We need a collaborative robot arm for palletizing. Our dealers sell to small packing halls that have no room for a fence, and two people there now lift cartons all day. It comes with a vacuum gripper and a wrist camera. It must carry 25 kg, gripper included, at 1902 mm reach, and swing half a turn between two pallets in 2.5 s. Dealers also place arms at machines, so the tool has to point any way and repeat within ±0.1 mm. Our smallest carton top is 250 × 180 mm, and nothing at carton level may overhang it.

It bolts to our stand, which has four M16 threads on 200 × 320 mm. The tool face is ISO 9409-1-50-4-M6. Our control cabinet gives 48 V DC, and typical draw should be 600 W; halls have 6 bar air. Everything up to the gripper's cups, with any base plate, stays under 115 kg so that two fitters with a small hoist can place it. The halls are full of carton dust: IP54. People work beside it, so design to ISO 10218-1. If power fails with a full load stretched out, the tool mustn't drop more than 75 mm, and the carton stays on, also if the air fails.

We'll build 400 a year. Parts and labour should come to about €15,000 each. We turn, mill, grind, cut and bend sheet, weld, paint and assemble in house. Outside we have moulders, foundries of every kind, a forge, extruders, gear cutters, rubber and gasket firms, board assemblers, platers, heat treaters, and the usual drive, bearing and pneumatics houses.

The designer's answer:

**What 25 kg at 1902 mm does to the shoulder**

The payload alone asks 25 × 9.81 × 1.902 = 466 N·m of the shoulder. Adding the arm's own weight, and the gripper once more on top of the 25 kg for safety, I estimate 965 N·m. Every kilogram beyond the elbow therefore costs twice, in the motor and in the structure. The half turn needs a top speed near 100°/s: with a 0.7 s ramp, 100 × (2.5 − 0.7) = 180°. That ramp is 2.5 rad/s². With an estimated 250 kg·m², rotor included, it asks about 625 N·m of the base joint.

**Six axes, with the roll at the elbow**

A four-axis palletizer would be cheaper, but it only keeps a carton level and can't point the tool any way. So there are six axes: base, shoulder, elbow, forearm roll and two at the wrist. The links are 920 and 790 mm, with 192 mm from the wrist to the tool face.

The fourth axis could sit at the wrist instead. A third wrist drum would put another offset, about as large as the 168 mm between the other two, beside the stacked cartons. The roll drum at the elbow costs the shoulder about 23 N·m more (10 kg at 0.92 m against 4 kg at 1.71 m), which I accept.

**Three joint sizes, two of each**

The cost aim speaks for few different parts. One size for the first four axes would add about 20 kg at the elbow, or 20 × 9.81 × 0.92 = 180 N·m, and overload the shoulder. Six sizes would mean six sets of tooling. Three sizes of one layout is the compromise.

Planetary gears are cheap, but 3 arcminutes of play is 1.7 mm at full reach. Strain wave gears have practically none and leave room for a hollow shaft. Rated torque is motor torque × ratio × 0.8:

| Axis | Motor, ratio | Rated / peak, N·m | Holding, estimated |
|---|---|---|---|
| Base | 7.8 N·m, 160 | 990 / 1530 | 625 in the swing |
| Shoulder | 7.8 N·m, 160 | 990 / 1530 | 965 |
| Elbow | 4.5 N·m, 120 | 430 / 800 | 379 |
| Roll | 4.5 N·m, 100 | 360 / 730 | 86 |
| Wrist | 1.55 N·m, 100 | 124 / 200 | 66 |
| Tool | 1.55 N·m, 100 | 124 / 200 | little with a centred carton |

A crossed roller bearing takes the tilt in each joint. On the base, an estimated 1190 N·m in motion gives 2 × 1190 / 0.124 = 19 kN on the rollers, against a static rating of 51 kN.

**One drum, filled from both ends**

The housing has a deck across its middle. Bearing, cup, spacer and rigid ring go in from the output side on one axis; the motor comes in from the cap side with the wave generator, turned slowly into mesh. Brake, encoders and drive board stand above the motor, reachable under the cap.

One encoder reads the motor and a second reads the output, through a tube that turns with the output inside the hollow shaft. This takes gear wind-up out of the position, and the difference between the two also indicates joint torque, which an arm without a fence needs.

**Castings, and the seams between them**

Joint housings, base and arm tubes are sand cast in A356. A shoulder drum milled from solid would start as a 17 kg billet before its neck is added. At 800 a year or fewer of each shape, a pressure die would not earn back its cost. Sand cores give the rooms inside; only seats, faces and holes are machined.

An extruded tube with separate ends would suit the upper arm if the ends were alike, but they are 180 and 144 mm across. The cast tube narrows to Ø120 with a 6.5 mm wall. Even the full 965 N·m there gives 965,000 × 60 / 3.75 million = 15 MPa.

Each seam is a spigot in a socket, held by radial screws under a rubber band. The large seam has 24 M6. At the peak of 1530 N·m each carries 1530 / (0.082 × 24) = 780 N.

**Catching the arm when power fails**

A plain friction brake on each motor shaft would need a coil strong enough to lift the spring that presses its linings, about 830 N on the shoulder. Instead a sprung Ø8 pin rises into a ratchet, and the ratchet slips between two linings, so the blow stays bounded. The shoulder's slips at 9 N·m, which is 1440 N·m at the joint.

The ratchet has three teeth. If the pin first lifts against the underside of a tooth, the joint falls up to 120° / 160 = 0.75° before the catch. That frees about 965 × 0.013 = 12.6 J, which the surplus of 475 N·m absorbs in another 1.5°. Together this is about 75 mm at the tool. By the same sum the elbow adds up to 36 mm and the wrist 6 mm.

**Keeping dust out and cables alive**

Lip seals close each output, O-rings the seams, and foam gaskets the moulded caps. Power runs as loose PTFE cores with twisted pairs beside them, held before and after each joint and free between. The hollow shaft and a coil beyond it share the twist. The large cable tube has a 29 mm bore for this.

Air goes outside in a conduit on two rails, where it can be changed quickly. That conduit has slack for the palletizing cycle only.

**A gripper no larger than the smallest carton**

The plate is 224 × 160 mm and carries twelve Ø38 cups. At 0.6 bar they hold 12 × 1134 mm² × 0.06 = 816 N, against 210 N of carton. The swing also pulls sideways, by up to 7.5 m/s² at full reach; at a friction of 0.5 that asks 21.4 × (9.81 + 7.5 / 0.5) = 531 N. The ejectors suck when current is lost, and non-return valves keep the vacuum when air is lost, until it leaks away through the cardboard.

A post puts the cups' lips 327 mm below the tool face and keeps wrist and camera above the stack. It is one piece of 7075, with a Ø22 waist that sees 96 MPa at the tool joint's peak torque. The gripper's plates are milled aluminium, and acetal blocks space them.

**Made, bought, and put together**

Motors, gear sets, bearings, seals, encoders, solenoids, ejectors, camera and safety scanner are bought. Round drive parts are turned, ratchets laser cut, and caps and camera cover moulded in PC-ABS.

Each drum is built on the bench. The arm then grows from the base, threading the cores before their contacts click into the plugs. For service, the cap comes off, the board's cable ties are cut and its plugs pulled, and the board unscrews. A rod on each brake pin frees that joint by finger, once the arm is propped.

**Check against the brief**

The friction brakes, the air tank and the base's O-ring asked for below aren't in the model that follows yet, and each of them holds up its release.

- **Payload and reach:** still open, even with the load's centre at the tool face: the estimate is 965 of 990 N·m at the shoulder, before any weight that the brakes asked for below add. It must be worked out again with weighed parts and the chosen brakes. A carton held out level is different: 210 N × 0.62 m = 130 N·m at the wrist, before hand and gripper. That is above its rating, the elbow is then slightly over its own and the shoulder right at its limit, so this runs on peak torque and only briefly; how long is to be worked out from the motors' heat.
- **Half turn in 2.5 s:** met by calculation at full reach, with nobody near: 625 of 990 N·m. With someone near it is missed, and whether a slower turn will do then must be asked of the buyer.
- **Tool any way:** met by six axes, but for full turns of base, shoulder, roll or wrist the outside hose pack must come off. The inner cores' life at ±360° is to be tested.
- **±0.1 mm:** to be tested.
- **Smallest carton:** met, 224 × 160 mm on a top of 250 × 180 mm.
- **Camera:** fitted, but the gripper's plate reaches 7.5 mm past the lens axis and hides the near half of the view. For each picture the controller therefore moves the arm beside the carton, so that the carton lies in the far half. The lens must be chosen wide enough to take in a whole carton there.
- **Stand and tool face:** met, with four Ø17.5 holes for M16 on 200 × 320 mm, and four M6 threads on a 50 mm circle.
- **48 V, 6 bar:** met, the motors and ejectors are rated for them. **600 W typical:** to be tested.
- **Mass:** met as drawn, 100.9 of 115 kg estimated with plate and gripper. The new brakes, and the air tank if the arm carries it, must keep within the 14.1 kg left.
- **IP54:** to be tested, once the base has an O-ring against its plate, which it still lacks.
- **ISO 10218-1:** to be assessed. Two controllers watch each joint and either can stop it. Each has its own current shunts and a read head on both encoder rings: with shared shunts and the output's ring alone, the second would miss a bad shunt or a slipped ring. At full reach the tool swings at 1.75 rad/s × 1.9 m = 3.3 m/s, so a safety scanner is packed with each arm. It slows the arm when someone comes near, and the half turn then takes longer. Its fields and the slow speed are set in each hall. To free someone trapped without power, the new brakes need hand releases within reach from outside; the pins' rods lie under screwed caps.
- **Drop under 75 mm:** missed; about 120 mm by calculation with shoulder, elbow and wrist all at their worst. More teeth would shorten the fall, but leave the pins too little time to catch a running shaft. From top speed the wrist pins have only 4 ms to rise and may catch on little more than their chamfer. Spring-applied friction brakes, which grip at any angle and can be freed by hand, must replace the pins and ratchets. Their coils' current, heat, mass and room are to be worked out; the drop and a stop from top speed are their first tests.
- **Carton stays on:** missed when the air fails, as cardboard leaks. An air tank with a pressure switch, behind a non-return valve in the supply, must keep the ejectors sucking until the carton is set down, or propped if power is out too. Their air use over that time sets its size and is to be worked out; the holding time is then to be tested.
- **€15,000:** not costed; parts and labour must be priced before release. Shared joint sizes, sand castings and bought gear sets serve it.
- **400 a year:** the processes suit it.

design.py (build123d, millimetres) builds the pieces and their assembly, and ends with product, the parts list, where each made piece names the folder of its shop programs. Its other words: bodies: what moves as one, the first standing still; joins: how the copies of a body hold; joints: a tree, each at 0 in the pose drawn; couples: gears, screws, belts and cables; cables: drawn only; order: each copy with the way it comes from, and how far; show: about six seconds of the product at work; stands: false if it is held, hung or bolted down; mounted: what a wall, door or bench holds; yearly: how many are made in a year; spec: the ratings, loads, sizes and flows of such a product; drives: what moves each axis; tools: tool points with their payload. Part 1 of 4:

FILE: design.py
"""Six-axis palletizing cobot, 25 kg at 1902 mm, with wrist camera, vacuum gripper and hose pack."""
import math
from dataclasses import dataclass, replace
from functools import cache
from itertools import accumulate

from build123d import *


# ---------------------------------------------------------------- axes and pose
SHOULDER_HEIGHT = 235
UPPER_ARM = 920
FOREARM = 790
FLANGE = 192
BASE_TURN = -10
UPPER_ARM_RISE = 70
FOREARM_RISE = -9.5

# ---------------------------------------------------------------- materials, fits and fasteners
ALUMINIUM, CAST = "aluminium 6061-T6", "aluminium A356"  # the foundry delivers its castings solution treated and aged, T6
SLIP = 0.025  # off the radius of a pilot
WIDE_SLIP = 0.05  # the same, for a seam's spigot; the radial screws draw the socket down onto it
FINE = 0.005  # the same, where it centres a gear, a bearing or an encoder (H7/h6)
PRESS = 0.015  # on the radius of a pressed stub
PIN_PLAY = 0.05  # on the diameter of the hole that a dowel slips into
SOFT_PRESS = 0.2  # on the radius of a rubber part in its hole
BOND = 0.025  # glue line
LEAD = 0.5  # lead-in chamfer
STOCK = 2.5  # from a cast face to a machined one
CLEAR = {3: 3.4, 4: 4.5, 5: 5.5, 6: 6.6, 8: 9, 10: 11, 16: 17.5}
PITCH = {3: 0.5, 4: 0.7, 5: 0.8, 6: 1, 8: 1.25, 10: 1.5}
HEAD = {3: 5.5, 4: 7, 5: 8.5, 6: 10, 8: 13, 10: 16}
HEX_KEY = {3: 2.5, 4: 3, 5: 4, 6: 5, 8: 6, 10: 8}
SUNK_HEAD = 2.24  # ISO 10642: head over thread diameter
SINK = 0.3  # a countersunk head lies so far under its face
CORD, GROOVE_DEPTH, GROOVE_WIDTH = 1.5, 1.15, 2  # O-rings
SEAM_CORD, SEAM_CHAMFER = 1, 1.4  # an O-ring in the mouth of each socket
KEY_PIN, KEY_NOTCH, KEY_AT = (4, 10), (4.2, 6.5), 3.5  # dowel that clocks a seam or the motor; a spigot's notch, and the dowel's depth in it
# Every screw, pillar and ring nut is set with medium-strength threadlocker. Output screws are class 10.9, all others 8.8.
# At friction 0.15 the output screws of the three sizes hold 3000, 1400 and 350 N m, the gear screws 2500, 1100 and 300.

# ---------------------------------------------------------------- common to all joints
COLLAR = 4  # from a drum's end to the next link
RUNNING_GAP = 1
BAND_WALL, BAND_STRETCH = 1.5, 0.3  # drawn and cut as fitted; the free sleeve is 3% smaller
CAP_WALL, CAP_LEDGE, CAP_EDGE, LEDGE_TILT = 2.5, 2, 4.5, 10
LIP, LIP_PLAY, LIP_LEAD = 4.5, 0.3, 0.3  # the housing's lip stands inside the cap's skirt and takes its knocks
CAP_RIBS, CAP_RIB, CAP_PILLAR, CAP_STUD, PILLAR_WAY = 16, 1, 32, 6, 8  # the ribs land on the lip; the pillars pass the board without touching it
GASKET, GASKET_GAP, GASKET_WIDTH = 3, 2, 4  # self-adhesive closed-cell foam, free and fitted
GEAR_WALL, SEAL_SHOULDER, SEAL_LEAD = 5, 1, (0.8, 1.5)  # the output seal's stop in the housing, and the lead-in for its lip
BALL_WIDTH = 7  # 68-series rotor bearings
SEAL_WIDTH, SEAL_LIP = 4, 3.5  # motor shaft seal
CARRIER_FLOOR, CARRIER_SPIGOT, MOTOR_ANGLE = 3.5, 9, 30
END_PLATE, PLATE_BOSS, MOTOR_SEAT = 9, 4, 5
WAVE_GAP, WAVE_FREE = 1.5, 2.5  # bearing spring: fitted and free height
DISC_GAP, NUT, NUT_PITCH = 1.8, 3.6, 1  # brake spring as fitted, and the ring nut that sets it
FRICTION, RATCHET, RATCHET_TEETH, TAB_WASHER, TAB_WAY = 1, 2, 3, 1.5, 1.3
SOLENOID_THREAD, SOLENOID_DEEP, SOLENOID_D, SOLENOID_HIGH, PIN_D, PIN_STROKE, PUSH_ROD, PUSH_HOLE = 18, 8.5, 20, 3.3, 8, 3, 2.5, 4
BRAKE_AT, JOURNAL_END, HUB_AT, SHAFT_END, RING_AT, RING_TOP = 11.9, 17, 23.6, 28.2, 29.5, 31.5  # over the end plate's underside
WASHER_AT = BRAKE_AT + 2 * FRICTION + RATCHET
NUT_AT = WASHER_AT + TAB_WASHER + DISC_GAP
TUBE_END, TUBE_HEAD, HUB_THREAD, HUB_LINER, HUB_SHIM, SET_SCREW = 18, 2, 8, 0.5, 1, (3, 10)
BOARD, BOARD_HOLE, BOARD_SCREW, BOARD_WASHER, BOARD_THREAD = 1.6, 3.2, (3, 8), (7, 0.5), 8.5
BOARD_PILLAR, PILLAR_D, PILLAR_SPIGOT, PILLAR_PILOT, PILLAR_ANGLES = 26, 8, (5, 6), (4.5, 1.3), (54, 126, 180)  # close round the encoder rings
READER, READER_ANGLE = (5, 8, 3), 70
HEAT_PAD, HEAT_BOSS, HEAT_SEAT, HEAT_THREAD, HEAT_RELIEF = 1, (5.5, 0.8), 14.5, 6.5, (6.5, 7.5)  # the bosses leave the pad squeezed by a fifth
HEAT_HIGH = BOARD_PILLAR - HEAT_BOSS[1]
SIGNAL_LEAD, CORES, CORE_GAP, PLUG_ENTRY = 1.2, 1.8, 0.1, 4  # the last is the height of all cables over a board
POWER_ANGLE, BRANCH_ANGLE, DATA_ANGLE = 165, 112, 195  # where the cables leave the hollow shaft
CORE_TIE, TIE_HEAD, TIE_HOLE, ANCHOR_STEM, RISER_GAP = (1, 2.5), (4, 2.5), 3, 5, 4
PLUG_TRAVEL, COIL_RUN, TIED = 10, 8, 70  # from a tie to its plug; the run out of a coil; the length at each plug that does not twist


@dataclass(frozen=True)
class Plug:
    """A keyed header with its plug latched in; x runs along its leads, y along its row of pins"""
    name: str
    sold_as: str
    grams: float
    size: tuple
    poles: int = 0
    pitch: float = 1.8
    hole: float = 0
    rows: int = 1


# Crimped contacts click into their plugs once the cores are through the hollow shafts.
POWER_PLUG = Plug("Power plug", "keyed 2-pole header and plug 60 V 50 A", 11, (28, 16, 8.5), 2, 7.2, 2.8)
BRANCH_PLUG = Plug("Branch plug", "keyed 2-pole header and plug 60 V 25 A", 3.5, (20, 10, 7), 2, 5, 1.8)
LARGE_MOTOR_PLUG = Plug("Large motor plug", "keyed 3-pole header and plug 60 V 80 A", 24, (30, 30, 11), 3, 10, 3.6)
MEDIUM_MOTOR_PLUG = Plug("Medium motor plug", "keyed 3-pole header and plug 60 V 50 A, 80 A peak", 16, (28, 23, 8.5), 3, 7.2, 2.8)
MOTOR_PLUG = Plug("Motor plug", "keyed 3-pole header and plug 60 V 15 A, 30 A peak", 4, (20, 12, 7), 3, 3.5, 1.6)
DATA_PLUG = Plug("Data plug", "keyed 10-pole header and plug 60 V 2 A", 1, (10, 10, 7), 10, 1.5, 0.7, 2)
SIGNAL_PLUG = Plug("Signal plug", "keyed signal header and plug", 0.4, (5, 8, 6))
SLIM_PLUG = Plug("Slim plug", "keyed single-row header and plug, 1 mm pitch, 2 A", 0.3, (3, 10, 5), pitch=1)  # passes an M8 hole


@dataclass(frozen=True)
class Bundle:
    """Loose fine-strand PTFE cores with no common jacket, evenly spaced round one centre line"""
    name: str
    d: float
    colours: tuple
    bend: float  # least radius of the centre line

    ring_r = property(lambda b: (b.d + CORE_GAP) / 2 / math.sin(math.pi / len(b.colours)))
    width = property(lambda b: 2 * b.ring_r + b.d)
    thick = property(lambda b: b.d if len(b.colours) == 2 else b.width)


POWER = Bundle("Power", 4, ("red", "black"), 14.5)
BRANCH = Bundle("Branch", 2.8, ("red", "black"), 10.5)
PAIRS = Bundle("Data", 1.8, ("brown", "yellow", "green", "blue", "white"), 8)  # each twisted pair is drawn as one lead


@dataclass(frozen=True)
class Coil:
    """The slack beyond a joint's output, which shares its twist with the hollow shaft"""
    bend: float
    turns: float
    spread: float  # outward, a turn
    drop: float  # along the axis, a turn

    start = property(lambda c: -135 - 360 * c.turns)


@dataclass(frozen=True)
class Seam:
    """A spigot in a socket, held by radial countersunk screws under a rubber band."""
    name: str
    r: float
    socket_r: float
    width: float
    spigot_wall: float
    screw: int
    screw_length: int
    count: int
    screw_at: float  # from the socket's rim


@dataclass(frozen=True)
class Size:
    """One size of joint. z runs from the output to the cap, x along the neck, and z = 0 is the neck's axis."""
    name: str
    r: float
    wall: float
    end: float
    top: float
    waist: tuple
    split: float
    tilt: float
    crown: float
    notch_r: float
    output: Seam
    neck: Seam
    neck_face: float
    blend: float
    mouth: float
    land_r: float  # on which the output seal runs
    bearing_r: float
    race_r: float
    pilot_r: float
    bearing_width: float
    pitch_r: float
    cup_length: float
    boss_r: float
    boss: float
    spline_r: float
    ring_width: float
    spacer_r: float
    spacer: str
    gear_screws: tuple  # thread, length, count, circle's radius
    output_screws: tuple
    motor_screws: tuple
    gear_pin: tuple  # dowels: diameter, length
    output_pin: tuple
    deck: float
    stator_r: float
    stator_bore_r: float
    stator_length: float
    stack: float
    rotor_bore_r: float
    carrier_r: float
    journal_r: float
    ball_r: float
    shaft_bore_r: float
    tube_r: float
    tube_bore_r: float
    key: tuple  # width, length
    clip: tuple  # DIN 471: groove's radius, thickness
    bore_clip: tuple  # lugless ring in a DIN 472 groove: the same, and its radial wall
    wave: float  # bearing spring's strip
    tube_ball: tuple  # the cable tube's bearing: inner and outer radius, width
    hub_bore_r: float
    tail_r: float
    press: float  # on the radius of the brake collar's and the cable tube's seats
    nut_thread: int
    disc: tuple  # brake spring: thickness, free height
    motor_plug: Plug
    power_plug: Plug
    heat_block: tuple
    heat_bosses: tuple  # spacing, count
    bridge_pitch: float
    lead_way: float
    pillar_r: float
    board_pillar_r: float
    riser_x: float
    tie_at: float
    power: Bundle
    coil: Coil
    motor_lead: float

    bearing_z = property(lambda s: s.end + s.mouth)
    cup_z = property(lambda s: s.bearing_z + s.bearing_width)
    gear_top = property(lambda s: s.cup_z + s.cup_length)
    ring_z = property(lambda s: s.gear_top - s.ring_width)
    cam_top = property(lambda s: s.gear_top - RUNNING_GAP)
    key_z = property(lambda s: (s.ring_z + s.cam_top) / 2)
    cam_seat_r = property(lambda s: s.journal_r - 0.5)
    tail_seal_z = property(lambda s: s.cup_z + s.boss - SEAL_WIDTH)
    tail_seal_r = property(lambda s: s.tail_r + (SEAL_LIP if s.tail_r > 12 else 3))
    gear_head_z = property(lambda s: s.gear_top + s.deck - 2 - s.gear_screws[1])
    flange_z = property(lambda s: s.end - COLLAR + 1)
    deck_top = property(lambda s: s.gear_top + s.deck)
    deck_bore_r = property(lambda s: s.pitch_r)  # the wave generator passes it
    seal_bore_r = property(lambda s: s.bearing_r + SEAL_SHOULDER)
    seal_width = property(lambda s: s.mouth - 3)
    rise = property(lambda s: s.r * math.tan(math.radians(s.tilt)))
    skirt_z = property(lambda s: s.split - s.rise - 5)
    spring_z = property(lambda s: s.deck_top - CARRIER_SPIGOT + SEAL_WIDTH + 1)
    front_bearing_z = property(lambda s: s.spring_z + WAVE_GAP)
    stator_z = property(lambda s: s.deck_top + CARRIER_FLOOR + 0.5)
    stack_z = property(lambda s: s.stator_z + (s.stator_length - s.stack) / 2)
    lead_z = property(lambda s: s.stack_z + s.stack + s.motor_lead / 2)
    lead_x = property(lambda s: max(s.riser_x, s.stator_r + 4 * s.motor_lead))  # room for the motor's leads to bend up
    plate_z = property(lambda s: s.stator_z + s.stator_length + 2)
    plate_top = property(lambda s: s.plate_z + END_PLATE)
    flat_x = property(lambda s: s.riser_x - RISER_GAP)
    pin_r = property(lambda s: s.ball_r + 13)
    hub_seat_r = property(lambda s: s.nut_thread / 2 - 1)
    heat_y = property(lambda s: -s.journal_r - 12.5)
    board_z = property(lambda s: s.plate_top + BOARD_PILLAR)
    plug_z = property(lambda s: s.board_z + BOARD + PLUG_ENTRY)
    notch_z = property(lambda s: s.plate_top + CAP_PILLAR + CAP_WALL)
    neck_plug_x = property(lambda s: s.riser_x - s.power.bend - 0.5)
    power_y = property(lambda s: (s.motor_plug.size[1] + s.power_plug.size[1]) / 2 + 1)
    data_y = property(lambda s: -(s.motor_plug.size[1] + DATA_PLUG.size[1]) / 2 - 1)


LARGE_SEAM = Seam("Large", r=90, socket_r=82, width=20, spigot_wall=12, screw=6, screw_length=16, count=24, screw_at=12)
MEDIUM_SEAM = Seam("Medium", r=72, socket_r=65, width=17, spigot_wall=10, screw=5, screw_length=12, count=18, screw_at=10)
SMALL_SEAM = Seam("Small", r=47, socket_r=42, width=14, spigot_wall=7, screw=4, screw_length=10, count=12, screw_at=8)
FOREARM_SEAM = replace(SMALL_SEAM, name="Forearm", r=51, socket_r=46)

# The circular splines are those of the standard cup-type sets: size 50 is 170 across with 12 M8 on 150, size 40 is 135 with 12 M6 on 120, size 25 is 85 with 12 M4 on 75.
SHOULDER = Size(
    "Shoulder", r=96, wall=7, end=-108, top=132, waist=(-20, -108), split=75, tilt=17, crown=6, notch_r=5,
    output=LARGE_SEAM, neck=LARGE_SEAM, neck_face=128, blend=12,
    mouth=9, land_r=80, bearing_r=85.5, race_r=62, pilot_r=24, bearing_width=26,
    pitch_r=63.5, cup_length=64, boss_r=48, boss=14, spline_r=85, ring_width=22, spacer_r=67.5, spacer="structural steel S355",
    gear_screws=(8, 95, 12, 75), output_screws=(10, 50, 12, 39), motor_screws=(5, 90, 4, 68.5), gear_pin=(8, 40), output_pin=(5, 35), deck=15,
    stator_r=57.5, stator_bore_r=37, stator_length=66, stack=50, rotor_bore_r=25, carrier_r=73,
    journal_r=22.5, ball_r=29, shaft_bore_r=18, tube_r=17, tube_bore_r=14.5, key=(3, 12),
    clip=(20.75, 1.75), bore_clip=(30.5, 2, 4.4), wave=0.7, tube_ball=(15, 18.5, 4), hub_bore_r=12, tail_r=20, press=0.04, nut_thread=42, disc=(1.25, 2.3),
    motor_plug=LARGE_MOTOR_PLUG, power_plug=POWER_PLUG, heat_block=(68, 30), heat_bosses=(20, 4), bridge_pitch=20, lead_way=16,
    pillar_r=76, board_pillar_r=48, riser_x=76, tie_at=19, power=POWER, coil=Coil(POWER.bend, 2.5, 11, 5.5), motor_lead=4)
ELBOW = Size(
    "Elbow", r=75, wall=7, end=-86, top=106, waist=(-15, -86), split=58, tilt=16, crown=5, notch_r=4.5,
    output=MEDIUM_SEAM, neck=MEDIUM_SEAM, neck_face=96, blend=5,
    mouth=8, land_r=62.5, bearing_r=68, race_r=47, pilot_r=18, bearing_width=20,
    pitch_r=50, cup_length=53, boss_r=37, boss=11, spline_r=67.5, ring_width=17, spacer_r=54, spacer=ALUMINIUM,
    gear_screws=(6, 75, 12, 60), output_screws=(8, 40, 12, 29), motor_screws=(4, 60, 4, 56.5), gear_pin=(5, 30), output_pin=(4, 28), deck=11,
    stator_r=52.5, stator_bore_r=37.5, stator_length=42, stack=32, rotor_bore_r=20, carrier_r=60.5,
    journal_r=17.5, ball_r=23.5, shaft_bore_r=13, tube_r=12, tube_bore_r=9.5, key=(3, 12),
    clip=(16.15, 1.5), bore_clip=(24.75, 1.75, 4), wave=0.5, tube_ball=(10, 13.5, 4), hub_bore_r=8, tail_r=15, press=0.03, nut_thread=33, disc=(1.1, 2.2),
    motor_plug=MEDIUM_MOTOR_PLUG, power_plug=POWER_PLUG, heat_block=(46, 17), heat_bosses=(39, 2), bridge_pitch=11, lead_way=16,
    pillar_r=58, board_pillar_r=43, riser_x=59, tie_at=16.5, power=POWER, coil=Coil(POWER.bend, 0.875, 14, 2), motor_lead=3.4)
WRIST = Size(
    "Wrist", r=55, wall=6, end=-86, top=76, waist=(-14, -68), split=43, tilt=15, crown=3, notch_r=3.5,
    output=SMALL_SEAM, neck=SMALL_SEAM, neck_face=78, blend=9,
    mouth=7, land_r=37.5, bearing_r=43, race_r=29, pilot_r=12, bearing_width=15,
    pitch_r=31.5, cup_length=37, boss_r=24, boss=7, spline_r=42.5, ring_width=10, spacer_r=33.5, spacer=ALUMINIUM,
    gear_screws=(4, 55, 12, 37.5), output_screws=(5, 30, 12, 18.5), motor_screws=(3, 55, 4, 37.5), gear_pin=(4, 20), output_pin=(3, 22), deck=9,
    stator_r=34, stator_bore_r=22, stator_length=36, stack=26, rotor_bore_r=14, carrier_r=41,
    journal_r=12.5, ball_r=18.5, shaft_bore_r=9.5, tube_r=8.5, tube_bore_r=7, key=(2, 6),
    clip=(11.45, 1.2), bore_clip=(19.5, 1.5, 3.3), wave=0.3, tube_ball=(7.5, 10, 3.5), hub_bore_r=6, tail_r=11, press=0.025, nut_thread=24, disc=(0.7, 2),
    motor_plug=MOTOR_PLUG, power_plug=BRANCH_PLUG, heat_block=ELBOW.heat_block, heat_bosses=ELBOW.heat_bosses, bridge_pitch=ELBOW.bridge_pitch, lead_way=10,
    pillar_r=41, board_pillar_r=35, riser_x=43, tie_at=12.5, power=BRANCH, coil=Coil(BRANCH.bend, 2.25, 1, 6.6), motor_lead=2.2)
FOREARM_WRIST = replace(WRIST, neck=FOREARM_SEAM, neck_face=73, blend=5)  # J5: the same drive, a wider neck

# ---------------------------------------------------------------- base and links
PLATE, PLATE_HOLES, PLATE_CORNER = (260, 380, 20), (200, 320), 6  # bolts to a stand that is left out
FOOT_R, FOOT, FOOT_BLEND, BOLT_R, SPOT_D = 110, 16, 12, 100, 18
FOOT_HOLE, FOOT_HOLE_DEEP, FOOT_SLOT = 8 + PIN_PLAY, 10, 2  # for the plate's dowels; the last is between the slot's centres
BASE_HEIGHT = SHOULDER_HEIGHT + SHOULDER.end - COLLAR
INLET_Z, INLET_THREAD, INLET_FLAT = 60, 20, 87
UPPER_LENGTH = UPPER_ARM - SHOULDER.neck_face - ELBOW.neck_face
UPPER_ROWS = [(76, 14), (68, 120), (63, 237), (60, 387), (62, 537), (MEDIUM_SEAM.r, UPPER_LENGTH - 3)]
FORE_LENGTH = FOREARM + ELBOW.end - COLLAR - FOREARM_WRIST.neck_face
FORE_ROWS = [(MEDIUM_SEAM.r, MEDIUM_SEAM.width + 3), (67, 75), (63, 135), (56, 285), (53, 435), (FOREARM_SEAM.r, FORE_LENGTH - 3)]
UPPER_WALL, FORE_WALL, NOTCH_ANGLE = 6.5, 5.5, -90

# ---------------------------------------------------------------- end module and camera
END_R, END_BORE_R, END_LENGTH = 48, 34, 88
FACE_Z = -(FLANGE + WRIST.end - COLLAR)
LIGHT_R, LIGHT_HIGH = 45, 8
LIGHT_SLOT, LEAD_WAY = (16, 7), 12
LIGHT_SEAL, LIGHT_SEAL_GAP = 1, 0.8  # free and fitted
END_WALL = END_R - END_BORE_R
END_SCREW, END_SCREW_R, TOOL_PILOT, TOOL_RIM = 5, 39.5, 3, 8  # at friction 0.15 the eight screws hold 340 N m
END_PIN, END_PIN_OUT = (5, 12), 4.5  # the dowel that clocks the tool flange, and how far it stands into it
ISO_CIRCLE_R, ISO_RECESS_R, ISO_BOSS_R = 25, 15.75, 31.5  # ISO 9409-1-50-4-M6
TOOL_BOARD_R, TOOL_PILLAR, TOOL_PILLAR_R, TOOL_PLUG_R = 31, 6, 27, 24
TOOL_BUS_ANGLE, TOOL_TIE_AT, HAND_COIL = 247.5, 5, Coil(PAIRS.bend, 7, 0, 5.3)
TOOL_BOARD_Z = -END_LENGTH + TOOL_PILOT + TOOL_PILLAR
SOCKET_Z, BUTTON_Z, BUTTON_ANGLES = -24, -40, (70, 290)
HOLDER_Z, HOLDER, HOLDER_WALL, HOLDER_EAR, HOLDER_SLIT, HOLDER_SCREW_X = -78, 10, 4, (34, 14), 2, -60
POD, POD_Z, POD_CORNER, POD_EDGE = (106, 58, 37.5), -51, 16, 10
POD_STEP, POD_CREASE, POD_LEDGE = 2, (-5, 0), 12
POD_FLAT, POD_BACK, POD_PLATE, POD_PAD, POD_PAD_Z = 46, 53, 4, (40, 22), -40
POD_SCREWS, POD_PILLARS, CAMERA_SCREWS = 28, 29, 20  # spacings
CAMERA, CAMERA_Z, LENS_D, WINDOW_D = (32, 30, 31), -76, 12, 22

# ---------------------------------------------------------------- gripper and hose pack
ADAPTER_R, ADAPTER = 35, 12  # the post's flange at the tool flange
POST_R, POST, POST_BLEND = 11, 196, 2.5
SHOE_R, SHOE = 23, ADAPTER  # its flange on the gripper
SHOE_SCREW_R, SHOE_PILOT, TOOL_PIN = 17, (16, 4), (6, 14)  # six M6 hold 155 N m by friction, two dowels 290 more
BRIDGE = (180, 82, 8)
BLOCK, BLOCK_CORNER, BLOCK_SPACING = (74, 84, 37), 15, 110
BLOCK_SCREWS, BLOCK_SCREW_X, BLOCK_SINK = (16, 40), -12, 5
MANIFOLD, CUP_PLATE = (224, 160, 10), 6
CHANNEL, BLOCK_THREAD = (6, 4), 6.3
SEAL_LOOP, SEAL_CORD, SEAL_GROOVE = (186, 114, 10), 2, (3, 1.5)
CUP_GRID = (56, 48, 4, 3)
CUP_D, CUP_HIGH, STEM, STEM_THREAD = 38, 20, 26, 6
NIPPLE_R, NIPPLE, BARB_R, BARB_AT = 4, 6, 5, 3
PLATE_SCREWS = [(x, y) for x in (-102, 102) for y in (-24, 24)]  # from below
EDGE_SCREWS = (68, 150, 4, 2)
EJECTOR, EJECTOR_X, EJECTOR_SPACING, EJECTOR_SCREWS = (120, 26, 34), -18, 114, 90
VALVE, VALVE_SPACING = (34, 20, 14), 40
AIR_WAY_Y, AIR_WAY_Z, AIR_WAY_D, PORT_D, PORT_RING = 7, 23, 8, 5, 6
SILENCER, SILENCER_Z, VENT, VENT_SPACING = (22, 26, 30), 12, (2, 14), 5
EJECTOR_HEADS = (6, 26, 4)
FITTING, FITTING_THREAD, FITTING_PORT, FITTING_SPACING = (14, 20), (6, 5), 7, 17  # push-in air fittings
SHOE_Z = -ADAPTER - POST - SHOE
BRIDGE_Z = SHOE_Z - BRIDGE[2]
BLOCK_Z = BRIDGE_Z - BLOCK[2]
MANIFOLD_Z = BLOCK_Z - MANIFOLD[2]
CUP_PLATE_Z = MANIFOLD_Z - CUP_PLATE
RAIL, RAIL_WALL, RAIL_SLOT, TIE_SLOT = (25, 20, 300), 2, (4, 28), 13
STRAP, STRAP_WIDTH, LOCK_ANGLE, TIE, TIE_WIDTH, TIE_SPACING = 0.8, 22, -50, 1.4, 8, 280
LINER, LINER_WIDTH, LINER_GAP, TIE_LOCK = 1.5, 28, 60, (8, 11, 12)  # rubber under each strap, open by so many degrees at the rail; a tie's head
CONDUIT, AIR_TUBE, VALVE_LEAD, SUPPLY_CABLE = 30, 8, 3.5, 14  # where the conduit hangs free it is drawn without its ribs
RIB_D, RIB_ROOT_D, RIB_PITCH, RIBS = 35, 31, 6, 51

UP = (Align.CENTER, Align.CENTER, Align.MIN)
DOWN = (Align.CENTER, Align.CENTER, Align.MAX)
FLIP = Rot(180, 0, 0)


# ================================================================ sketches and patterns
def chamfered(points):
    """A closed outline of (r, z) corners; a third number chamfers its corner."""
    out = []
    for before, corner, after in zip(points[-1:] + points[:-1], points, points[1:] + points[:1]):
        here = Vector(*corner[:2])
        ends = [here + (Vector(*p[:2]) - here).normalized() * corner[2] for p in (before, after)] if corner[2:] else [here]
        out += [(p.X, p.Y) for p in ends]
    return out


def half_section(points):
    with BuildSketch(Plane.XZ) as sketch:
        with BuildLine():
            Polyline(chamfered(points), close=True)
        make_face()
    return sketch.sketch


def annulus(inner, outer, z0, z1):
    return [(inner, z0), (outer, z0), (outer, z1), (inner, z1)]


def groove(r, z):
    """An O-ring's groove in a pilot, about the height z."""
    z0, z1 = z - GROOVE_WIDTH / 2, z + GROOVE_WIDTH / 2
    return [(r - SLIP, z0), (r - GROOVE_DEPTH, z0), (r - GROOVE_DEPTH, z1), (r - SLIP, z1)]


def circle_of(r, count, z=0, start=0):
    return [Rot(0, 0, start + k * 360 / count) * Pos(r, 0, z) for k in range(count)]


def radial(r, z, angle):
    """A place on a drum, with its z pointing outward."""
    return Rot(0, 0, angle) * Pos(r, 0, z) * Rot(0, 90, 0)


def grid(dx, dy, nx, ny, z=0):
    return [Pos((i - (nx - 1) / 2) * dx, (k - (ny - 1) / 2) * dy, z) for i in range(nx) for k in range(ny)]


def seam_places(seam, r, at=Pos()):
    """The radial screws of a seam whose socket opens upward at z = 0."""
    return [at * radial(r, -seam.screw_at, (k + 0.5) * 360 / seam.count) for k in range(seam.count)]


def seam_key_place(seam, at=Pos()):
    return at * radial(seam.r - BAND_WALL, KEY_AT - seam.width, 0)


def gear_places(s, z):
    return circle_of(s.gear_screws[3], s.gear_screws[2], z, MOTOR_ANGLE + 180 / s.gear_screws[2])


def gear_pin_place(s, z):
    return Pos(0, s.gear_screws[3], z)


def output_pin_place(s, z):
    return Rot(0, 0, 180 / s.output_screws[2]) * Pos(s.boss_r - s.output_pin[0] + 0.5, 0, z)


def motor_pin_place(s, z):
    return Pos(0, -s.motor_screws[3], z)


def output_places(s, z):
    return circle_of(s.output_screws[3], s.output_screws[2], z)


def motor_places(s, z):
    return [p for side in (1, -1) for p in circle_of(s.motor_screws[3], s.motor_screws[2] // 2, z, side * MOTOR_ANGLE)]


def pillar_places(s, z):
    return circle_of(s.pillar_r, 4, z, 45)


def board_pillar_places(s, z):
    return [Rot(0, 0, angle) * Pos(s.board_pillar_r, 0, z) for angle in PILLAR_ANGLES]


def anchor_places(s):
    """Where each bundle from the neck is tied to the end plate's flat."""
    return {bundle: Pos(0, y, 0) * radial(s.flat_x, s.plate_z + END_PLATE / 2, 0) for bundle, y in ((s.power, s.power_y), (PAIRS, s.data_y))}


def neck_place(s):
    return Pos(s.neck_face, 0, 0) * Rot(0, 90, 0)


def split_place(s):
    return Pos(0, 0, s.split) * Rot(0, -s.tilt, 0)


def key_place(s):
    return radial(s.cam_seat_r - 0.6 * s.key[0], s.key_z, 0)


def drill(places, d, depth, above=0):
    """Holes down the z of each place; on a curved face they start a little above it."""
    with Locations(*[p * Pos(0, 0, above) for p in places]):
        Cylinder(d / 2, depth + above, align=DOWN, mode=Mode.SUBTRACT)


def tap_blind(places, d, depth):
    drill(places, d, depth)
    drill(places, d - PITCH[d], depth + 2 * PITCH[d])


def countersink(places, d, depth):
    head_r, hole_r = SUNK_HEAD * d / 2 + SINK, CLEAR[d] / 2
    hole = make_turned([(0, SINK), (0, -depth), (hole_r, -depth), (hole_r, hole_r - head_r), (head_r + SINK, SINK)])
    with Locations(*places):
        add(hole, mode=Mode.SUBTRACT)


def socket_holes(seam, at):
    countersink(seam_places(seam, seam.r - BAND_WALL, at), seam.screw, seam.r - seam.socket_r)
    drill([seam_key_place(seam, at)], KEY_PIN[0], seam.r - seam.socket_r)


def spigot_holes(seam, at, round_end=True):
    """Threads for the seam's screws, and the notch that finds the socket's dowel."""
    width, depth = KEY_NOTCH
    drill(seam_places(seam, seam.socket_r, at), seam.screw, seam.spigot_wall + 2, 1)
    with Locations(at * radial(seam.socket_r, -seam.width, 0)):
        Box(2 * depth - width * round_end, width, seam.spigot_wall + 1, align=DOWN, mode=Mode.SUBTRACT)
    if round_end:
        drill([at * radial(seam.socket_r, depth - width / 2 - seam.width, 0)], width, seam.spigot_wall + 1)


def make_turned(points):
    with BuildPart() as piece:
        revolve(half_section(points), Axis.Z)
    return piece.part


# ================================================================ joint housing, cap and bands
@cache
def housing_skin(s):
    """The drum with its neck blended in."""
    waist_top, waist_end = s.waist
    with BuildPart() as skin:
        with BuildSketch(Plane.XZ.rotated((0, 0, 180))):
            with BuildLine():
                Polyline((s.output.r, s.end), (0, s.end), (0, s.top), (s.r, s.top), (s.r, waist_top))
                Spline((s.r, waist_top), (s.output.r, waist_end), tangents=[(0, -1), (0, -1)])
                if waist_end > s.end:
                    Line((s.output.r, waist_end), (s.output.r, s.end))
            make_face()
        revolve(axis=Axis.Z)
        with BuildSketch(Plane.YZ.rotated((90, 0, 0))):
            Circle(s.neck.r)
        extrude(amount=s.neck_face)
        fillet([e for e in skin.edges().filter_by(GeomType.BSPLINE) if (e @ 0.5).X > 1], s.blend)
    return skin.part


@cache
def housing_room(s, past=1):
    """The cored room over the deck, and the neck that opens into it"""
    floor, neck_from = s.deck_top + STOCK, round(0.6 * s.r)
    with BuildPart() as room:
        with BuildSketch(Plane.YZ.offset(neck_from)):
            Circle(s.neck.socket_r - STOCK)
        extrude(amount=s.neck_face + past - neck_from)
        drill([Pos(0, 0, floor)], 2 * (s.bearing_r + GEAR_WALL), s.top)
        with BuildSketch(Plane.XZ.rotated((0, 0, 180))) as bowl:
            Polygon(*annulus(0, s.r - s.wall, floor, s.top + past), align=None)
            fillet(bowl.vertices().group_by(Axis.X)[-1].sort_by(Axis.Y)[0], 4)
        revolve(axis=Axis.Z)
    return room.part


def gear_bore(s):
    """Seats of the output seal, the crossed roller bearing and the circular spline, and the motor's pilot, all on one axis."""
    relief_r, seal_stop, seat_end, spline_seat = s.bearing_r - 0.2, s.end + s.seal_width, s.cup_z + 1, s.ring_z + 1
    return [(0, s.end), (s.seal_bore_r + LEAD, s.end), (s.seal_bore_r, s.end + LEAD), (s.seal_bore_r, seal_stop), (s.bearing_r, seal_stop, 0.2),
            (s.bearing_r, seat_end), (relief_r, seat_end), (relief_r, spline_seat), (s.spline_r, spline_seat), (s.spline_r, s.gear_top),
            (s.deck_bore_r, s.gear_top), (s.deck_bore_r, s.deck_top, LEAD),
            (s.carrier_r + 1, s.deck_top), (s.carrier_r + 1, s.deck_top + 2 * STOCK), (0, s.deck_top + 2 * STOCK)]


def lip_outline(s, wider=0):
    """The lip on the slanted rim. It stands square to the rim, so the cap's drafted skirt passes its top on the low side and its root on the high side."""
    tilt, draft = math.radians(s.tilt), math.tan(math.radians(1))
    r = s.r - CAP_WALL - (s.split + LIP - s.skirt_z) * draft - LIP_PLAY + wider
    low, high = ((side * r - s.rise * draft + z * math.sin(tilt)) / math.cos(tilt) for side, z in ((-1, LIP), (1, GASKET_GAP)))
    with BuildSketch() as outline:
        with Locations(((low + high) / 2, 0)):
            Ellipse((high - low) / 2, r)
    return outline.sketch


def rim_cut(s):
    """All that lies over the slanted rim, but for the lip."""
    with BuildPart() as lip:
        extrude(lip_outline(s), LIP)
        chamfer(lip.edges().group_by(Axis.Z)[-1], LIP_LEAD)
    with BuildPart() as cut:
        Box(4 * s.r, 4 * s.r, s.top, align=UP)
        add(lip.part, mode=Mode.SUBTRACT)
    return split_place(s) * cut.part


def make_housing(s):
    neck = s.neck
    socket = [(0, 0), (0, -neck.width - 1), (neck.socket_r, -neck.width - 1), (neck.socket_r, -SEAM_CHAMFER), (neck.socket_r + SEAM_CHAMFER, 0)]
    band_seat = annulus(neck.r - BAND_WALL, neck.r + 1, -neck.width, 0)
    with BuildPart() as housing:
        add(housing_skin(s))
        add(housing_room(s), mode=Mode.SUBTRACT)
        add(rim_cut(s), mode=Mode.SUBTRACT)
        revolve(half_section(gear_bore(s)), Axis.Z, mode=Mode.SUBTRACT)
        for outline in (socket, band_seat):
            revolve(neck_place(s) * half_section(outline), Axis.X, mode=Mode.SUBTRACT)
        drill(gear_places(s, s.deck_top + 2 * STOCK), s.gear_screws[0], s.deck + 2 * STOCK)
        drill(motor_places(s, s.deck_top), s.motor_screws[0], s.deck)
        drill([gear_pin_place(s, s.deck_top + 2 * STOCK)], s.gear_pin[0] + PIN_PLAY, s.deck + 2 * STOCK)
        drill([motor_pin_place(s, s.deck_top)], KEY_PIN[0] + PIN_PLAY, s.deck)
        socket_holes(neck, neck_place(s))
    return housing.part


def dome_section(s, side, under):
    """Half section of the cap's dome, set in by side and lowered by under."""
    r, low, high, top = s.r - side, s.skirt_z - under, s.split + s.rise, s.top - under
    with BuildSketch(Plane.XZ.rotated((0, 0, 90))) as sketch:
        with BuildLine():
            wall = Line((r, low), (r - (high - low) * math.tan(math.radians(1)), high))
            TangentArc(wall @ 1, (r - s.crown, top), tangent=wall % 1)
            Polyline((r - s.crown, top), (0, top), (0, low), (r, low))
        make_face()
        fillet(sketch.vertices().group_by(Axis.Y)[-1].sort_by(Axis.X)[-1], CAP_EDGE - under)
    return sketch.sketch


def cap_ribs(s):
    """Stops inside the skirt, from the top of the housing's lip up to the ledge"""
    with BuildPart() as ribs:
        with BuildSketch(Plane.XY.offset(s.skirt_z)):
            with PolarLocations(s.r - CAP_WALL, CAP_RIBS, 180 / CAP_RIBS):
                Rectangle(4 * CAP_LEDGE, CAP_RIB)
        extrude(amount=s.top - s.skirt_z, taper=-0.6)
        split(bisect_by=Plane(split_place(s)).offset(LIP), keep=Keep.TOP)
    return ribs.part


@cache
def cap_body(s, wall):
    """The cap's outside (wall = 0) or its inside: a skirt up to a slanted ledge, the crown, and four screw notches."""
    ledge = Pos(0, 0, s.split + round(0.35 * (s.top - s.split)) - wall) * Rot(0, -LEDGE_TILT, 0)
    with BuildPart() as body:
        revolve(dome_section(s, wall, wall), Axis.Z)
        split(bisect_by=Plane(ledge), keep=Keep.BOTTOM)
        if wall:
            add(cap_ribs(s), mode=Mode.SUBTRACT)
        revolve(dome_section(s, wall + CAP_LEDGE, wall), Axis.Z)
        with BuildSketch(Plane.XY.offset(s.notch_z - wall)):
            with PolarLocations(s.pillar_r + 15, 4, 45):
                SlotCenterToCenter(30, 2 * (s.notch_r + wall))
        extrude(amount=15, taper=-3, mode=Mode.SUBTRACT)
    return body.part


def make_cap(s):
    with BuildPart() as cap:
        add(cap_body(s, 0))
        add(cap_body(s, CAP_WALL), mode=Mode.SUBTRACT)
        split(bisect_by=Plane(split_place(s)).offset(GASKET_GAP), keep=Keep.TOP)
        drill(pillar_places(s, s.notch_z), CLEAR[3], CAP_WALL)
    return cap.part


def make_cap_gasket(s):
    outer = s.r - 0.1
    with BuildPart() as gasket:
        with BuildSketch():
            Ellipse(outer / math.cos(math.radians(s.tilt)), outer)
            add(lip_outline(s, 0.1), mode=Mode.SUBTRACT)
        extrude(amount=GASKET)
    return gasket.part


def make_band(seam):
    return make_turned(annulus(seam.r - BAND_WALL - BAND_STRETCH, seam.r, -seam.width, 0))


# ================================================================ output side of a joint
def output_flange_outline(s):
    """The seal's land enters from the seal's back, and runs on 2 mm past its lip."""
    seam, face = s.output, s.end - COLLAR
    tip, pocket_r = face - seam.width, seam.socket_r - seam.spigot_wall
    plate_top, pilot_top = s.bearing_z - 0.5, s.bearing_z + 7
    return [(s.tube_r, s.flange_z, LEAD), (pocket_r, s.flange_z), (pocket_r, tip, LEAD), (seam.socket_r - WIDE_SLIP, tip, LEAD),
            (seam.socket_r - WIDE_SLIP, face), (seam.r, face, LEAD), (seam.r, s.end - RUNNING_GAP, LEAD), (s.land_r, s.end - RUNNING_GAP),
            (s.land_r, plate_top - SEAL_LEAD[1]), (s.land_r - SEAL_LEAD[0], plate_top), (s.race_r - 2, plate_top), (s.race_r - 2, s.bearing_z),
            (s.pilot_r - SLIP, s.bearing_z), (s.pilot_r - SLIP, pilot_top, LEAD), (s.tube_r, pilot_top, LEAD)]


@cache
def make_output_flange(s):
    with BuildPart() as flange:
        revolve(half_section(output_flange_outline(s)), Axis.Z)
        drill(output_places(s, s.bearing_z), CLEAR[s.output_screws[0]], s.bearing_z - s.flange_z)
        drill([output_pin_place(s, s.bearing_z)], s.output_pin[0] + PIN_PLAY, s.bearing_z - s.flange_z)
        spigot_holes(s.output, Pos(0, 0, s.end - COLLAR), round_end=False)
    return flange.part


def cable_tube_outline(s):
    head, seat_end, top, r = s.flange_z - TUBE_HEAD, s.bearing_z + 7, s.plate_z + TUBE_END, s.tube_r - 0.1
    return [(s.tube_bore_r, head, LEAD), (s.tube_r + 1.5, head, 0.3), (s.tube_r + 1.5, s.flange_z), (s.tube_r + s.press, s.flange_z),
            (s.tube_r + s.press, seat_end), (r, seat_end + 1), (r, top, r - s.tube_ball[0] - 0.7), (s.tube_bore_r, top, LEAD)]


def make_cable_tube(s):
    with BuildPart() as tube:
        revolve(half_section(cable_tube_outline(s)), Axis.Z)
        drill([Pos(0, 0, s.plate_z + TUBE_END)], 2 * s.tube_ball[0], HUB_THREAD + 2)
    return tube.part


def gear_spacer_outline(s):
    return [(*corner, 0.3) for corner in annulus(s.spacer_r, s.spline_r, s.cup_z, s.ring_z)]


def make_gear_spacer(s):
    with BuildPart() as spacer:
        revolve(half_section(gear_spacer_outline(s)), Axis.Z)
        drill(gear_places(s, s.ring_z), CLEAR[s.gear_screws[0]], s.ring_z - s.cup_z)
        drill([gear_pin_place(s, s.ring_z)], s.gear_pin[0], s.ring_z - s.cup_z)
    return spacer.part


def make_lip_seal(inner, outer, width):
    return make_turned([(inner + 1, 0), (outer, 0), (outer, width, 0.3), (outer - 1, width), (outer - 1, 1.2), (inner + 1.8, 1.2),
                        (inner + 1, width - 0.5), (inner, width - 1), (inner, width - 2)])


def make_output_seal(s):
    return make_lip_seal(s.land_r, s.seal_bore_r, s.seal_width)


def make_shaft_seal(s):
    return make_lip_seal(s.journal_r, s.journal_r + SEAL_LIP, SEAL_WIDTH)


def make_tail_seal(s):
    """Keeps the gear's grease out of the hollow shaft, and so off the brake and the encoders."""
    return make_lip_seal(s.tail_r, s.tail_seal_r, SEAL_WIDTH)


def lane(s, bundle):
    """How far beside the axis a bundle lies in a hollow shaft."""
    return -s.power.width / 2 if bundle == PAIRS else PAIRS.width / 2


def make_mouth_bush(s):
    """Lines the cable tube's mouth. It grips nothing, so the twist spreads into the coil beyond."""
    r, mouth = s.tube_bore_r + PRESS, s.flange_z - TUBE_HEAD
    return make_turned([(r - HUB_LINER, mouth - 1, 1.2), (r + 2, mouth - 1, 0.3), (r + 2, mouth), (r, mouth, LEAD), (r, mouth + 8, 0.2), (r - HUB_LINER, mouth + 8)])


def make_roller_outer(s):
    """Outer ring of the crossed roller bearing, with its V raceway and the spacer's pilot."""
    r, outer_r, middle, vee = s.race_r + 0.05, s.bearing_r - FINE, s.bearing_z + s.bearing_width / 2, s.bearing_width / 8
    with BuildPart() as ring:
        revolve(half_section([(r, s.bearing_z), (outer_r, s.bearing_z, LEAD), (outer_r, s.cup_z, LEAD), (s.spacer_r - SLIP, s.cup_z),
                              (s.spacer_r - SLIP, s.cup_z + 2, 0.3), (r, s.cup_z + 2), (r, middle + vee), (r + vee, middle), (r, middle - vee)]), Axis.Z)
        drill(gear_places(s, s.cup_z), CLEAR[s.gear_screws[0]], s.bearing_width)
        drill(gear_places(s, s.gear_head_z), HEAD[s.gear_screws[0]] + 0.5, s.bearing_width)
        drill([gear_pin_place(s, s.cup_z)], s.gear_pin[0] + PIN_PLAY, s.bearing_width)
    return ring.part


def make_roller_inner(s):
    r, middle, vee = s.race_r, s.bearing_z + s.bearing_width / 2, s.bearing_width / 8
    with BuildPart() as ring:
        revolve(half_section([(s.pilot_r, s.bearing_z, LEAD), (r, s.bearing_z), (r, middle - vee), (r + vee, middle), (r, middle + vee),
                              (r, s.cup_z), (s.pilot_r, s.cup_z, LEAD)]), Axis.Z)
        drill(output_places(s, s.cup_z), CLEAR[s.output_screws[0]], s.bearing_width)
        drill([output_pin_place(s, s.cup_z)], s.output_pin[0], s.bearing_width)
    return ring.part


@cache
def make_flexspline(s):
    z, bore_r, wall = s.cup_z, s.tube_r + 1.5, 1
    with BuildPart() as cup:
        revolve(half_section([(bore_r, z - 3), (s.pilot_r - FINE, z - 3, LEAD), (s.pilot_r - FINE, z), (s.boss_r, z), (s.boss_r, z + 3),
                              (s.pitch_r, z + 3, 1.5), (s.pitch_r, s.cam_top), (s.pitch_r - wall, s.cam_top), (s.pitch_r - wall, z + 3 + wall, 1),
                              (s.boss_r, z + 3 + wall), (s.boss_r, z + s.boss), (s.tail_seal_r, z + s.boss, 0.3), (s.tail_seal_r, s.tail_seal_z),
                              (s.tail_r + 1, s.tail_seal_z), (s.tail_r + 1, s.tail_seal_z - 1), (bore_r, s.tail_seal_z - 1)]), Axis.Z)
        drill(output_places(s, z + s.boss), s.output_screws[0], s.boss)
        drill([output_pin_place(s, z + s.boss)], s.output_pin[0] + PIN_PLAY, s.boss)
    return cup.part


@cache
def make_circular_spline(s):
    bore_r, outer_r = s.pitch_r + 0.1, s.spline_r - FINE
    with BuildPart() as ring:
        revolve(half_section([(bore_r, s.ring_z - 3), (s.spacer_r - SLIP, s.ring_z - 3, 0.3), (s.spacer_r - SLIP, s.ring_z),
                              (outer_r, s.ring_z, 0.3), (outer_r, s.gear_top, LEAD), (bore_r, s.gear_top)]), Axis.Z)
        drill(gear_places(s, s.gear_top), CLEAR[s.gear_screws[0]], s.ring_width)
        drill([gear_pin_place(s, s.gear_top)], s.gear_pin[0] + PIN_PLAY, s.ring_width)
    return ring.part

@cache
def make_wave_generator(s):
    """The oval cam with its thin bearing and self-centring Oldham hub, drawn round and as one piece"""
    outer_r, hub_r, web = s.pitch_r - 1.1, s.journal_r + 5, s.ring_z + s.ring_width / 2
    with BuildPart() as cam:
        revolve(half_section([(s.cam_seat_r, s.ring_z), (hub_r, s.ring_z), (hub_r, web), (0.7 * outer_r, web), (0.7 * outer_r, s.ring_z),
                              (outer_r, s.ring_z, LEAD), (outer_r, s.cam_top, LEAD), (s.cam_seat_r, s.cam_top, 0.3)]), Axis.Z)
        with Locations((s.cam_seat_r - 1, 0, s.key_z)):
            Box(s.key[0] + 2, s.key[0], s.ring_width, mode=Mode.SUBTRACT)
    return cam.part


# ================================================================ motor, brake and encoders
def stator_carrier_outline(s):
    """The front bearing floats in its seat, on the wave washer."""
    tip, floor, seal_r = s.deck_top - CARRIER_SPIGOT, s.deck_top + CARRIER_FLOOR, s.journal_r + SEAL_LIP
    lip_r = seal_r - 0.5
    return [(seal_r, tip, LEAD), (s.deck_bore_r - SLIP, tip, LEAD), *groove(s.deck_bore_r, tip + 3), (s.deck_bore_r - SLIP, s.deck_top),
            (s.carrier_r, s.deck_top, LEAD), (s.carrier_r, s.plate_z, LEAD), (s.stator_r, s.plate_z, LEAD), (s.stator_r, s.stack_z),
            (s.stator_r - 1, s.stack_z), (s.stator_r - 1, floor), (s.ball_r, floor, LEAD), (s.ball_r, s.spring_z),
            (lip_r, s.spring_z), (lip_r, tip + SEAL_WIDTH), (seal_r, tip + SEAL_WIDTH)]


def lead_place(s):
    """The round end of the slot in the carrier's rim, into which the stator's leads drop."""
    return radial(s.flat_x, s.plate_z - SOFT_PRESS - s.lead_way / 2, 0)


def cable_flat(s):
    """A flat on carrier and end plate lets the cables pass."""
    with Locations((s.flat_x, 0, s.deck_top)):
        Box(s.r, 2 * s.r, s.plate_top - s.deck_top, align=(Align.MIN, Align.CENTER, Align.MIN), mode=Mode.SUBTRACT)


def make_grommet(hole, length):
    r, bore_r = hole / 2 + SOFT_PRESS, hole / 2 - 1
    return make_turned([(bore_r, -length), (r, -length, LEAD), (r, 0), (r + 0.7, 0), (r + 0.7, 0.8), (bore_r, 0.8)])


def make_lead_grommet(s):
    return make_grommet(s.lead_way, s.flat_x - s.stator_r - LEAD)


def make_stator_carrier(s):
    with BuildPart() as carrier:
        revolve(half_section(stator_carrier_outline(s)), Axis.Z)
        cable_flat(s)
        with BuildSketch(Plane(lead_place(s))):
            SlotCenterPoint((-s.lead_way, 0), (0, 0), s.lead_way)
        extrude(amount=s.stator_r - s.flat_x - 2, mode=Mode.SUBTRACT)
        drill(motor_places(s, s.plate_z), CLEAR[s.motor_screws[0]], s.plate_z - s.deck_top)
        drill([motor_pin_place(s, s.plate_z), motor_pin_place(s, s.deck_top) * FLIP], KEY_PIN[0], KEY_PIN[1] / 2 + 1)
    return carrier.part


def end_plate_outline(s):
    """The rear bearing is the fixed one: its outer ring lies between the lip and a circlip, and takes the gear's thrust both ways."""
    z, rim_r, boss_r, lip = s.plate_z, s.pillar_r + 4.5, s.ball_r + 3.5, s.plate_z + BALL_WIDTH
    groove_r, thick, _ = s.bore_clip
    return [(s.ball_r, z - PLATE_BOSS, LEAD), (boss_r, z - PLATE_BOSS, 0.3), (boss_r, z - 1.5), (s.stator_r - FINE, z - 1.5, 0.3), (s.stator_r - FINE, z),
            (rim_r, z, LEAD), (rim_r, s.plate_top, LEAD), (s.ball_r - 2.5, s.plate_top), (s.ball_r - 2.5, lip), (s.ball_r, lip),
            (s.ball_r, z + 0.1), (groove_r, z + 0.1), (groove_r, z - thick), (s.ball_r, z - thick)]


def make_end_plate(s):
    top, d = s.plate_top, s.motor_screws[0]
    with BuildPart() as plate:
        revolve(half_section(end_plate_outline(s)), Axis.Z)
        cable_flat(s)
        drill(motor_places(s, top), CLEAR[d], END_PLATE)
        drill(motor_places(s, top), HEAD[d] + 1, END_PLATE - MOTOR_SEAT)
        drill([motor_pin_place(s, top)], KEY_PIN[0] + PIN_PLAY, END_PLATE)
        drill([Pos(0, s.pin_r, top)], SOLENOID_THREAD, END_PLATE + 2)
        drill(pillar_places(s, top), 3, END_PLATE)
        drill(board_pillar_places(s, top), PILLAR_SPIGOT[0], PILLAR_SPIGOT[1] + 0.5)
        drill(anchor_places(s).values(), TIE_HOLE, ANCHOR_STEM + 0.5)
        tap_blind(heat_screw_places(s), 3, HEAT_THREAD)
    return plate.part


def heat_block_place(s):
    return Pos(0, s.heat_y - s.heat_block[1] / 2, s.plate_top)


def heat_holes(s, z):
    """The block's own screws lie between the half bridges."""
    return [Pos(0, 5 - s.heat_block[1] / 2, 0) * p for p in grid(s.bridge_pitch, 0, 2, 1, z)]


def heat_bosses(s, z):
    return grid(s.heat_bosses[0], 0, s.heat_bosses[1], 1, z)


def board_boss_places(s):
    """The bosses' screws, in the board's coordinates."""
    return [heat_block_place(s) * p for p in heat_bosses(s, BOARD - s.plate_top)]


def heat_screw_places(s, z=0):
    return [heat_block_place(s) * p for p in heat_holes(s, z)]


def make_heat_block(s):
    """Leads the heat of all six transistors into the end plate. The board is screwed down on its bosses; the ratchet runs in its rebate."""
    length, width = s.heat_block
    with BuildPart() as block:
        with BuildSketch():
            RectangleRounded(length, width, 1)
        extrude(amount=HEAT_HIGH)
        with Locations(*heat_bosses(s, HEAT_HIGH)):
            Cylinder(HEAT_BOSS[0] / 2, HEAT_BOSS[1], align=UP)
        tap_blind(heat_bosses(s, BOARD_PILLAR), BOARD_SCREW[0], BOARD_THREAD)
        with Locations((0, width / 2, 0)):
            Box(length, *HEAT_RELIEF, align=(Align.CENTER, Align.MAX, Align.MIN), mode=Mode.SUBTRACT)
        drill(heat_holes(s, HEAT_HIGH), CLEAR[3], HEAT_HIGH)
        drill(heat_holes(s, HEAT_HIGH), HEAD[3] + 0.5, HEAT_HIGH - HEAT_SEAT)
    return block.part


def make_heat_pad(s):
    with BuildPart() as pad:
        Box(*s.heat_block, HEAT_PAD, align=UP)
        drill(heat_bosses(s, HEAT_PAD), HEAT_BOSS[0] + 0.5, HEAT_PAD)
    return pad.part


def motor_shaft_outline(s):
    cam_r, journal_r, rotor_r, nut_r, hub_r = s.cam_seat_r - 0.015, s.journal_r + 0.005, s.rotor_bore_r - BOND, s.nut_thread / 2, s.hub_seat_r - FINE
    front, rotor_z, run_out, hub_z, top = s.front_bearing_z + BALL_WIDTH, s.stack_z - 1, s.plate_z + JOURNAL_END, s.plate_z + HUB_AT, s.plate_z + SHAFT_END
    groove_r, groove_z, seat_r, seat_end = s.clip[0], s.ring_z - s.clip[1] - 0.1, s.tube_ball[1], s.plate_z + TUBE_END - 1.5
    return [(s.shaft_bore_r, s.tail_seal_z, 0.3), (s.tail_r, s.tail_seal_z, LEAD), (s.tail_r, groove_z - 3), (cam_r, groove_z - 3, LEAD),
            (cam_r, groove_z), (groove_r, groove_z), (groove_r, s.ring_z), (cam_r, s.ring_z), (cam_r, s.cam_top), (journal_r, s.cam_top),
            (journal_r, front), (rotor_r, front), (rotor_r + 1.5, front + 1.5), (rotor_r + 1.5, rotor_z), (rotor_r, rotor_z), (rotor_r, s.plate_z, LEAD),
            (journal_r, s.plate_z), (journal_r, run_out), (nut_r, run_out), (nut_r, hub_z, LEAD), (hub_r, hub_z), (hub_r, top, 0.3),
            (seat_r, top, 0.3), (seat_r, seat_end), (s.shaft_bore_r, seat_end)]


def tab_way_place(s):
    """The round end of the keyway in which the brake's tab washer slides."""
    return radial(s.journal_r - TAB_WAY, s.plate_z + WASHER_AT - 0.5, 0)


def make_motor_shaft(s):
    with BuildPart() as shaft:
        revolve(half_section(motor_shaft_outline(s)), Axis.Z)
        with BuildSketch(Plane(key_place(s))):
            SlotOverall(s.key[1], s.key[0])
        with BuildSketch(Plane(tab_way_place(s))):
            SlotCenterPoint((WASHER_AT - HUB_AT, 0), (0, 0), s.key[0])
        extrude(amount=s.key[0], mode=Mode.SUBTRACT)
    return shaft.part


def make_key(s):
    with BuildPart() as key:
        with BuildSketch():
            SlotOverall(s.key[1], s.key[0])
        extrude(amount=s.key[0])
    return key.part


def make_circlip(s):
    groove_r, thick = s.clip
    with BuildPart() as clip:
        with BuildSketch(Plane.XY.offset(s.ring_z - thick)):
            Circle(groove_r + 2.6 * thick)
            Circle(groove_r, mode=Mode.SUBTRACT)
            with Locations((-groove_r - 1.5 * thick, 0)):
                Rectangle(10, 2, mode=Mode.SUBTRACT)
                with GridLocations(0, 6, 1, 2):
                    Circle(0.8, mode=Mode.SUBTRACT)
        extrude(amount=thick)
    return clip.part


def make_bore_clip(s):
    """Of constant section and with no lugs, so that the shaft's shoulder runs free inside it."""
    groove_r, thick, wall = s.bore_clip
    with BuildPart() as clip:
        with BuildSketch(Plane.XY.offset(s.plate_z - thick)):
            Circle(groove_r)
            Circle(groove_r - wall, mode=Mode.SUBTRACT)
            with Locations((1.3 * thick - groove_r, 0)):
                Rectangle(10, 6 * thick, mode=Mode.SUBTRACT)
            with PolarLocations(groove_r - 1.3 * thick, 2, 160, 80):
                Circle(0.8, mode=Mode.SUBTRACT)
        extrude(amount=thick)
    return clip.part


def make_stator(s):
    """Laminated stack with potted end turns."""
    z0, z1, z2, z3 = s.stator_z, s.stack_z, s.stack_z + s.stack, s.stator_z + s.stator_length
    bore_r, outer_r = s.stator_bore_r, s.stator_r - BOND
    return make_turned([(bore_r + 1, z0, 1), (outer_r - 1.5, z0, 1), (outer_r - 1.5, z1), (outer_r, z1, 0.3), (outer_r, z2), (outer_r - 1.5, z2),
                        (outer_r - 1.5, z3, 1), (bore_r + 1, z3, 1), (bore_r + 1, z2), (bore_r, z2), (bore_r, z1), (bore_r + 1, z1)])


def make_rotor(s):
    return make_turned([(*c, 0.3) for c in annulus(s.rotor_bore_r, s.stator_bore_r - 0.5, s.stack_z - 1, s.stack_z + s.stack + 1)])


def ball_track(r):
    """The row of balls, drawn as a ridge on the inner ring and a groove in the outer."""
    return [(r, 0), (r, 2), (r + 1.2, 3), (r + 1.2, BALL_WIDTH - 3), (r, BALL_WIDTH - 2), (r, BALL_WIDTH)]


def make_ball_inner(s):
    return make_turned([(s.journal_r, 0, 0.3), *ball_track(s.journal_r + 2.7), (s.journal_r, BALL_WIDTH, 0.3)])


def make_ball_outer(s):
    return make_turned([(s.ball_r, 0, 0.3), (s.ball_r, BALL_WIDTH, 0.3), *ball_track(s.journal_r + 2.75)[::-1]])


def tube_ball_track(s, gap):
    inner, outer, width = s.tube_ball
    r = (inner + outer) / 2 - 0.1 + gap
    return [(r, 0), (r, 1), (r + 0.6, 1.5), (r + 0.6, width - 1.5), (r, width - 1), (r, width)]


def make_tube_ball_inner(s):
    r, _, width = s.tube_ball
    return make_turned([(r, 0, 0.2), *tube_ball_track(s, 0), (r, width, 0.2)])


def make_tube_ball_outer(s):
    _, r, width = s.tube_ball
    return make_turned([(r, 0, 0.2), (r, width, 0.2), *tube_ball_track(s, 0.05)[::-1]])


def make_o_ring(bore, cord=CORD):
    with BuildPart() as ring:
        Torus((bore + cord) / 2, cord / 2)
    return ring.part


def o_ring_bore(pilot_r):
    return 2 * pilot_r - 2.5


def make_bearing_spring(s):
    """Four waves, drawn a little higher than their gap."""
    r, rise = s.ball_r - 0.4, WAVE_GAP + 0.2 - s.wave
    half = [(0.12 * r, rise), (0.55 * r, 0), (0.68 * r, 0), (0.87 * r, rise), (r + 1, rise)]
    line = [(-x, z) for x, z in half[::-1]] + half
    with BuildPart() as spring:
        with BuildSketch(Plane.XZ):
            Polygon(*line, *((x, z + s.wave) for x, z in line[::-1]), align=None)
        extrude(amount=r + 1, both=True)
        revolve(half_section(annulus(r - 2.4, r, -1, WAVE_FREE)), Axis.Z, mode=Mode.INTERSECT)
    return spring.part


def make_brake_spring(s):
    """A slip hub's disc spring as the ring nut squeezes it: 830, 670 and 280 N for the three sizes; the nut can raise that to 1140, 1050 and 560 N."""
    inner, outer, thick = s.journal_r + 0.15, s.journal_r + 7, s.disc[0]
    return make_turned([(inner, 0), (inner + 0.8, 0), (outer, DISC_GAP - thick), (outer, DISC_GAP), (outer - 0.8, DISC_GAP), (inner, thick)])


def brake_collar_outline(s):
    z, top, r, bore_r = s.plate_z + BALL_WIDTH, s.plate_z + BRAKE_AT, s.journal_r, s.journal_r + 0.005 - s.press
    return [(bore_r, z, 0.3), (r + 1.8, z), (r + 1.8, top - 2.4), (r + 7, top - 2.4, 0.3), (r + 7, top, 0.3), (bore_r, top, 0.3)]


def make_brake_collar(s):
    with BuildPart() as collar:
        revolve(half_section(brake_collar_outline(s)), Axis.Z)
    return collar.part


def make_friction_washer(s):
    with BuildPart() as washer:
        with BuildSketch():
            Circle(s.journal_r + 7)
            Circle(s.journal_r + 0.15, mode=Mode.SUBTRACT)
        extrude(amount=FRICTION)
    return washer.part


def make_tab_washer(s):
    """Keyed to the shaft, so that no brake torque reaches the spring or the ring nut."""
    with BuildPart() as washer:
        with BuildSketch():
            Circle(s.journal_r + 7)
            Circle(s.journal_r + 0.15, mode=Mode.SUBTRACT)
            with Locations((s.journal_r - TAB_WAY + 0.2, 0)):
                Rectangle(3, s.key[0] - 0.3, align=(Align.MIN, Align.CENTER))
        extrude(amount=TAB_WASHER)
    return washer.part
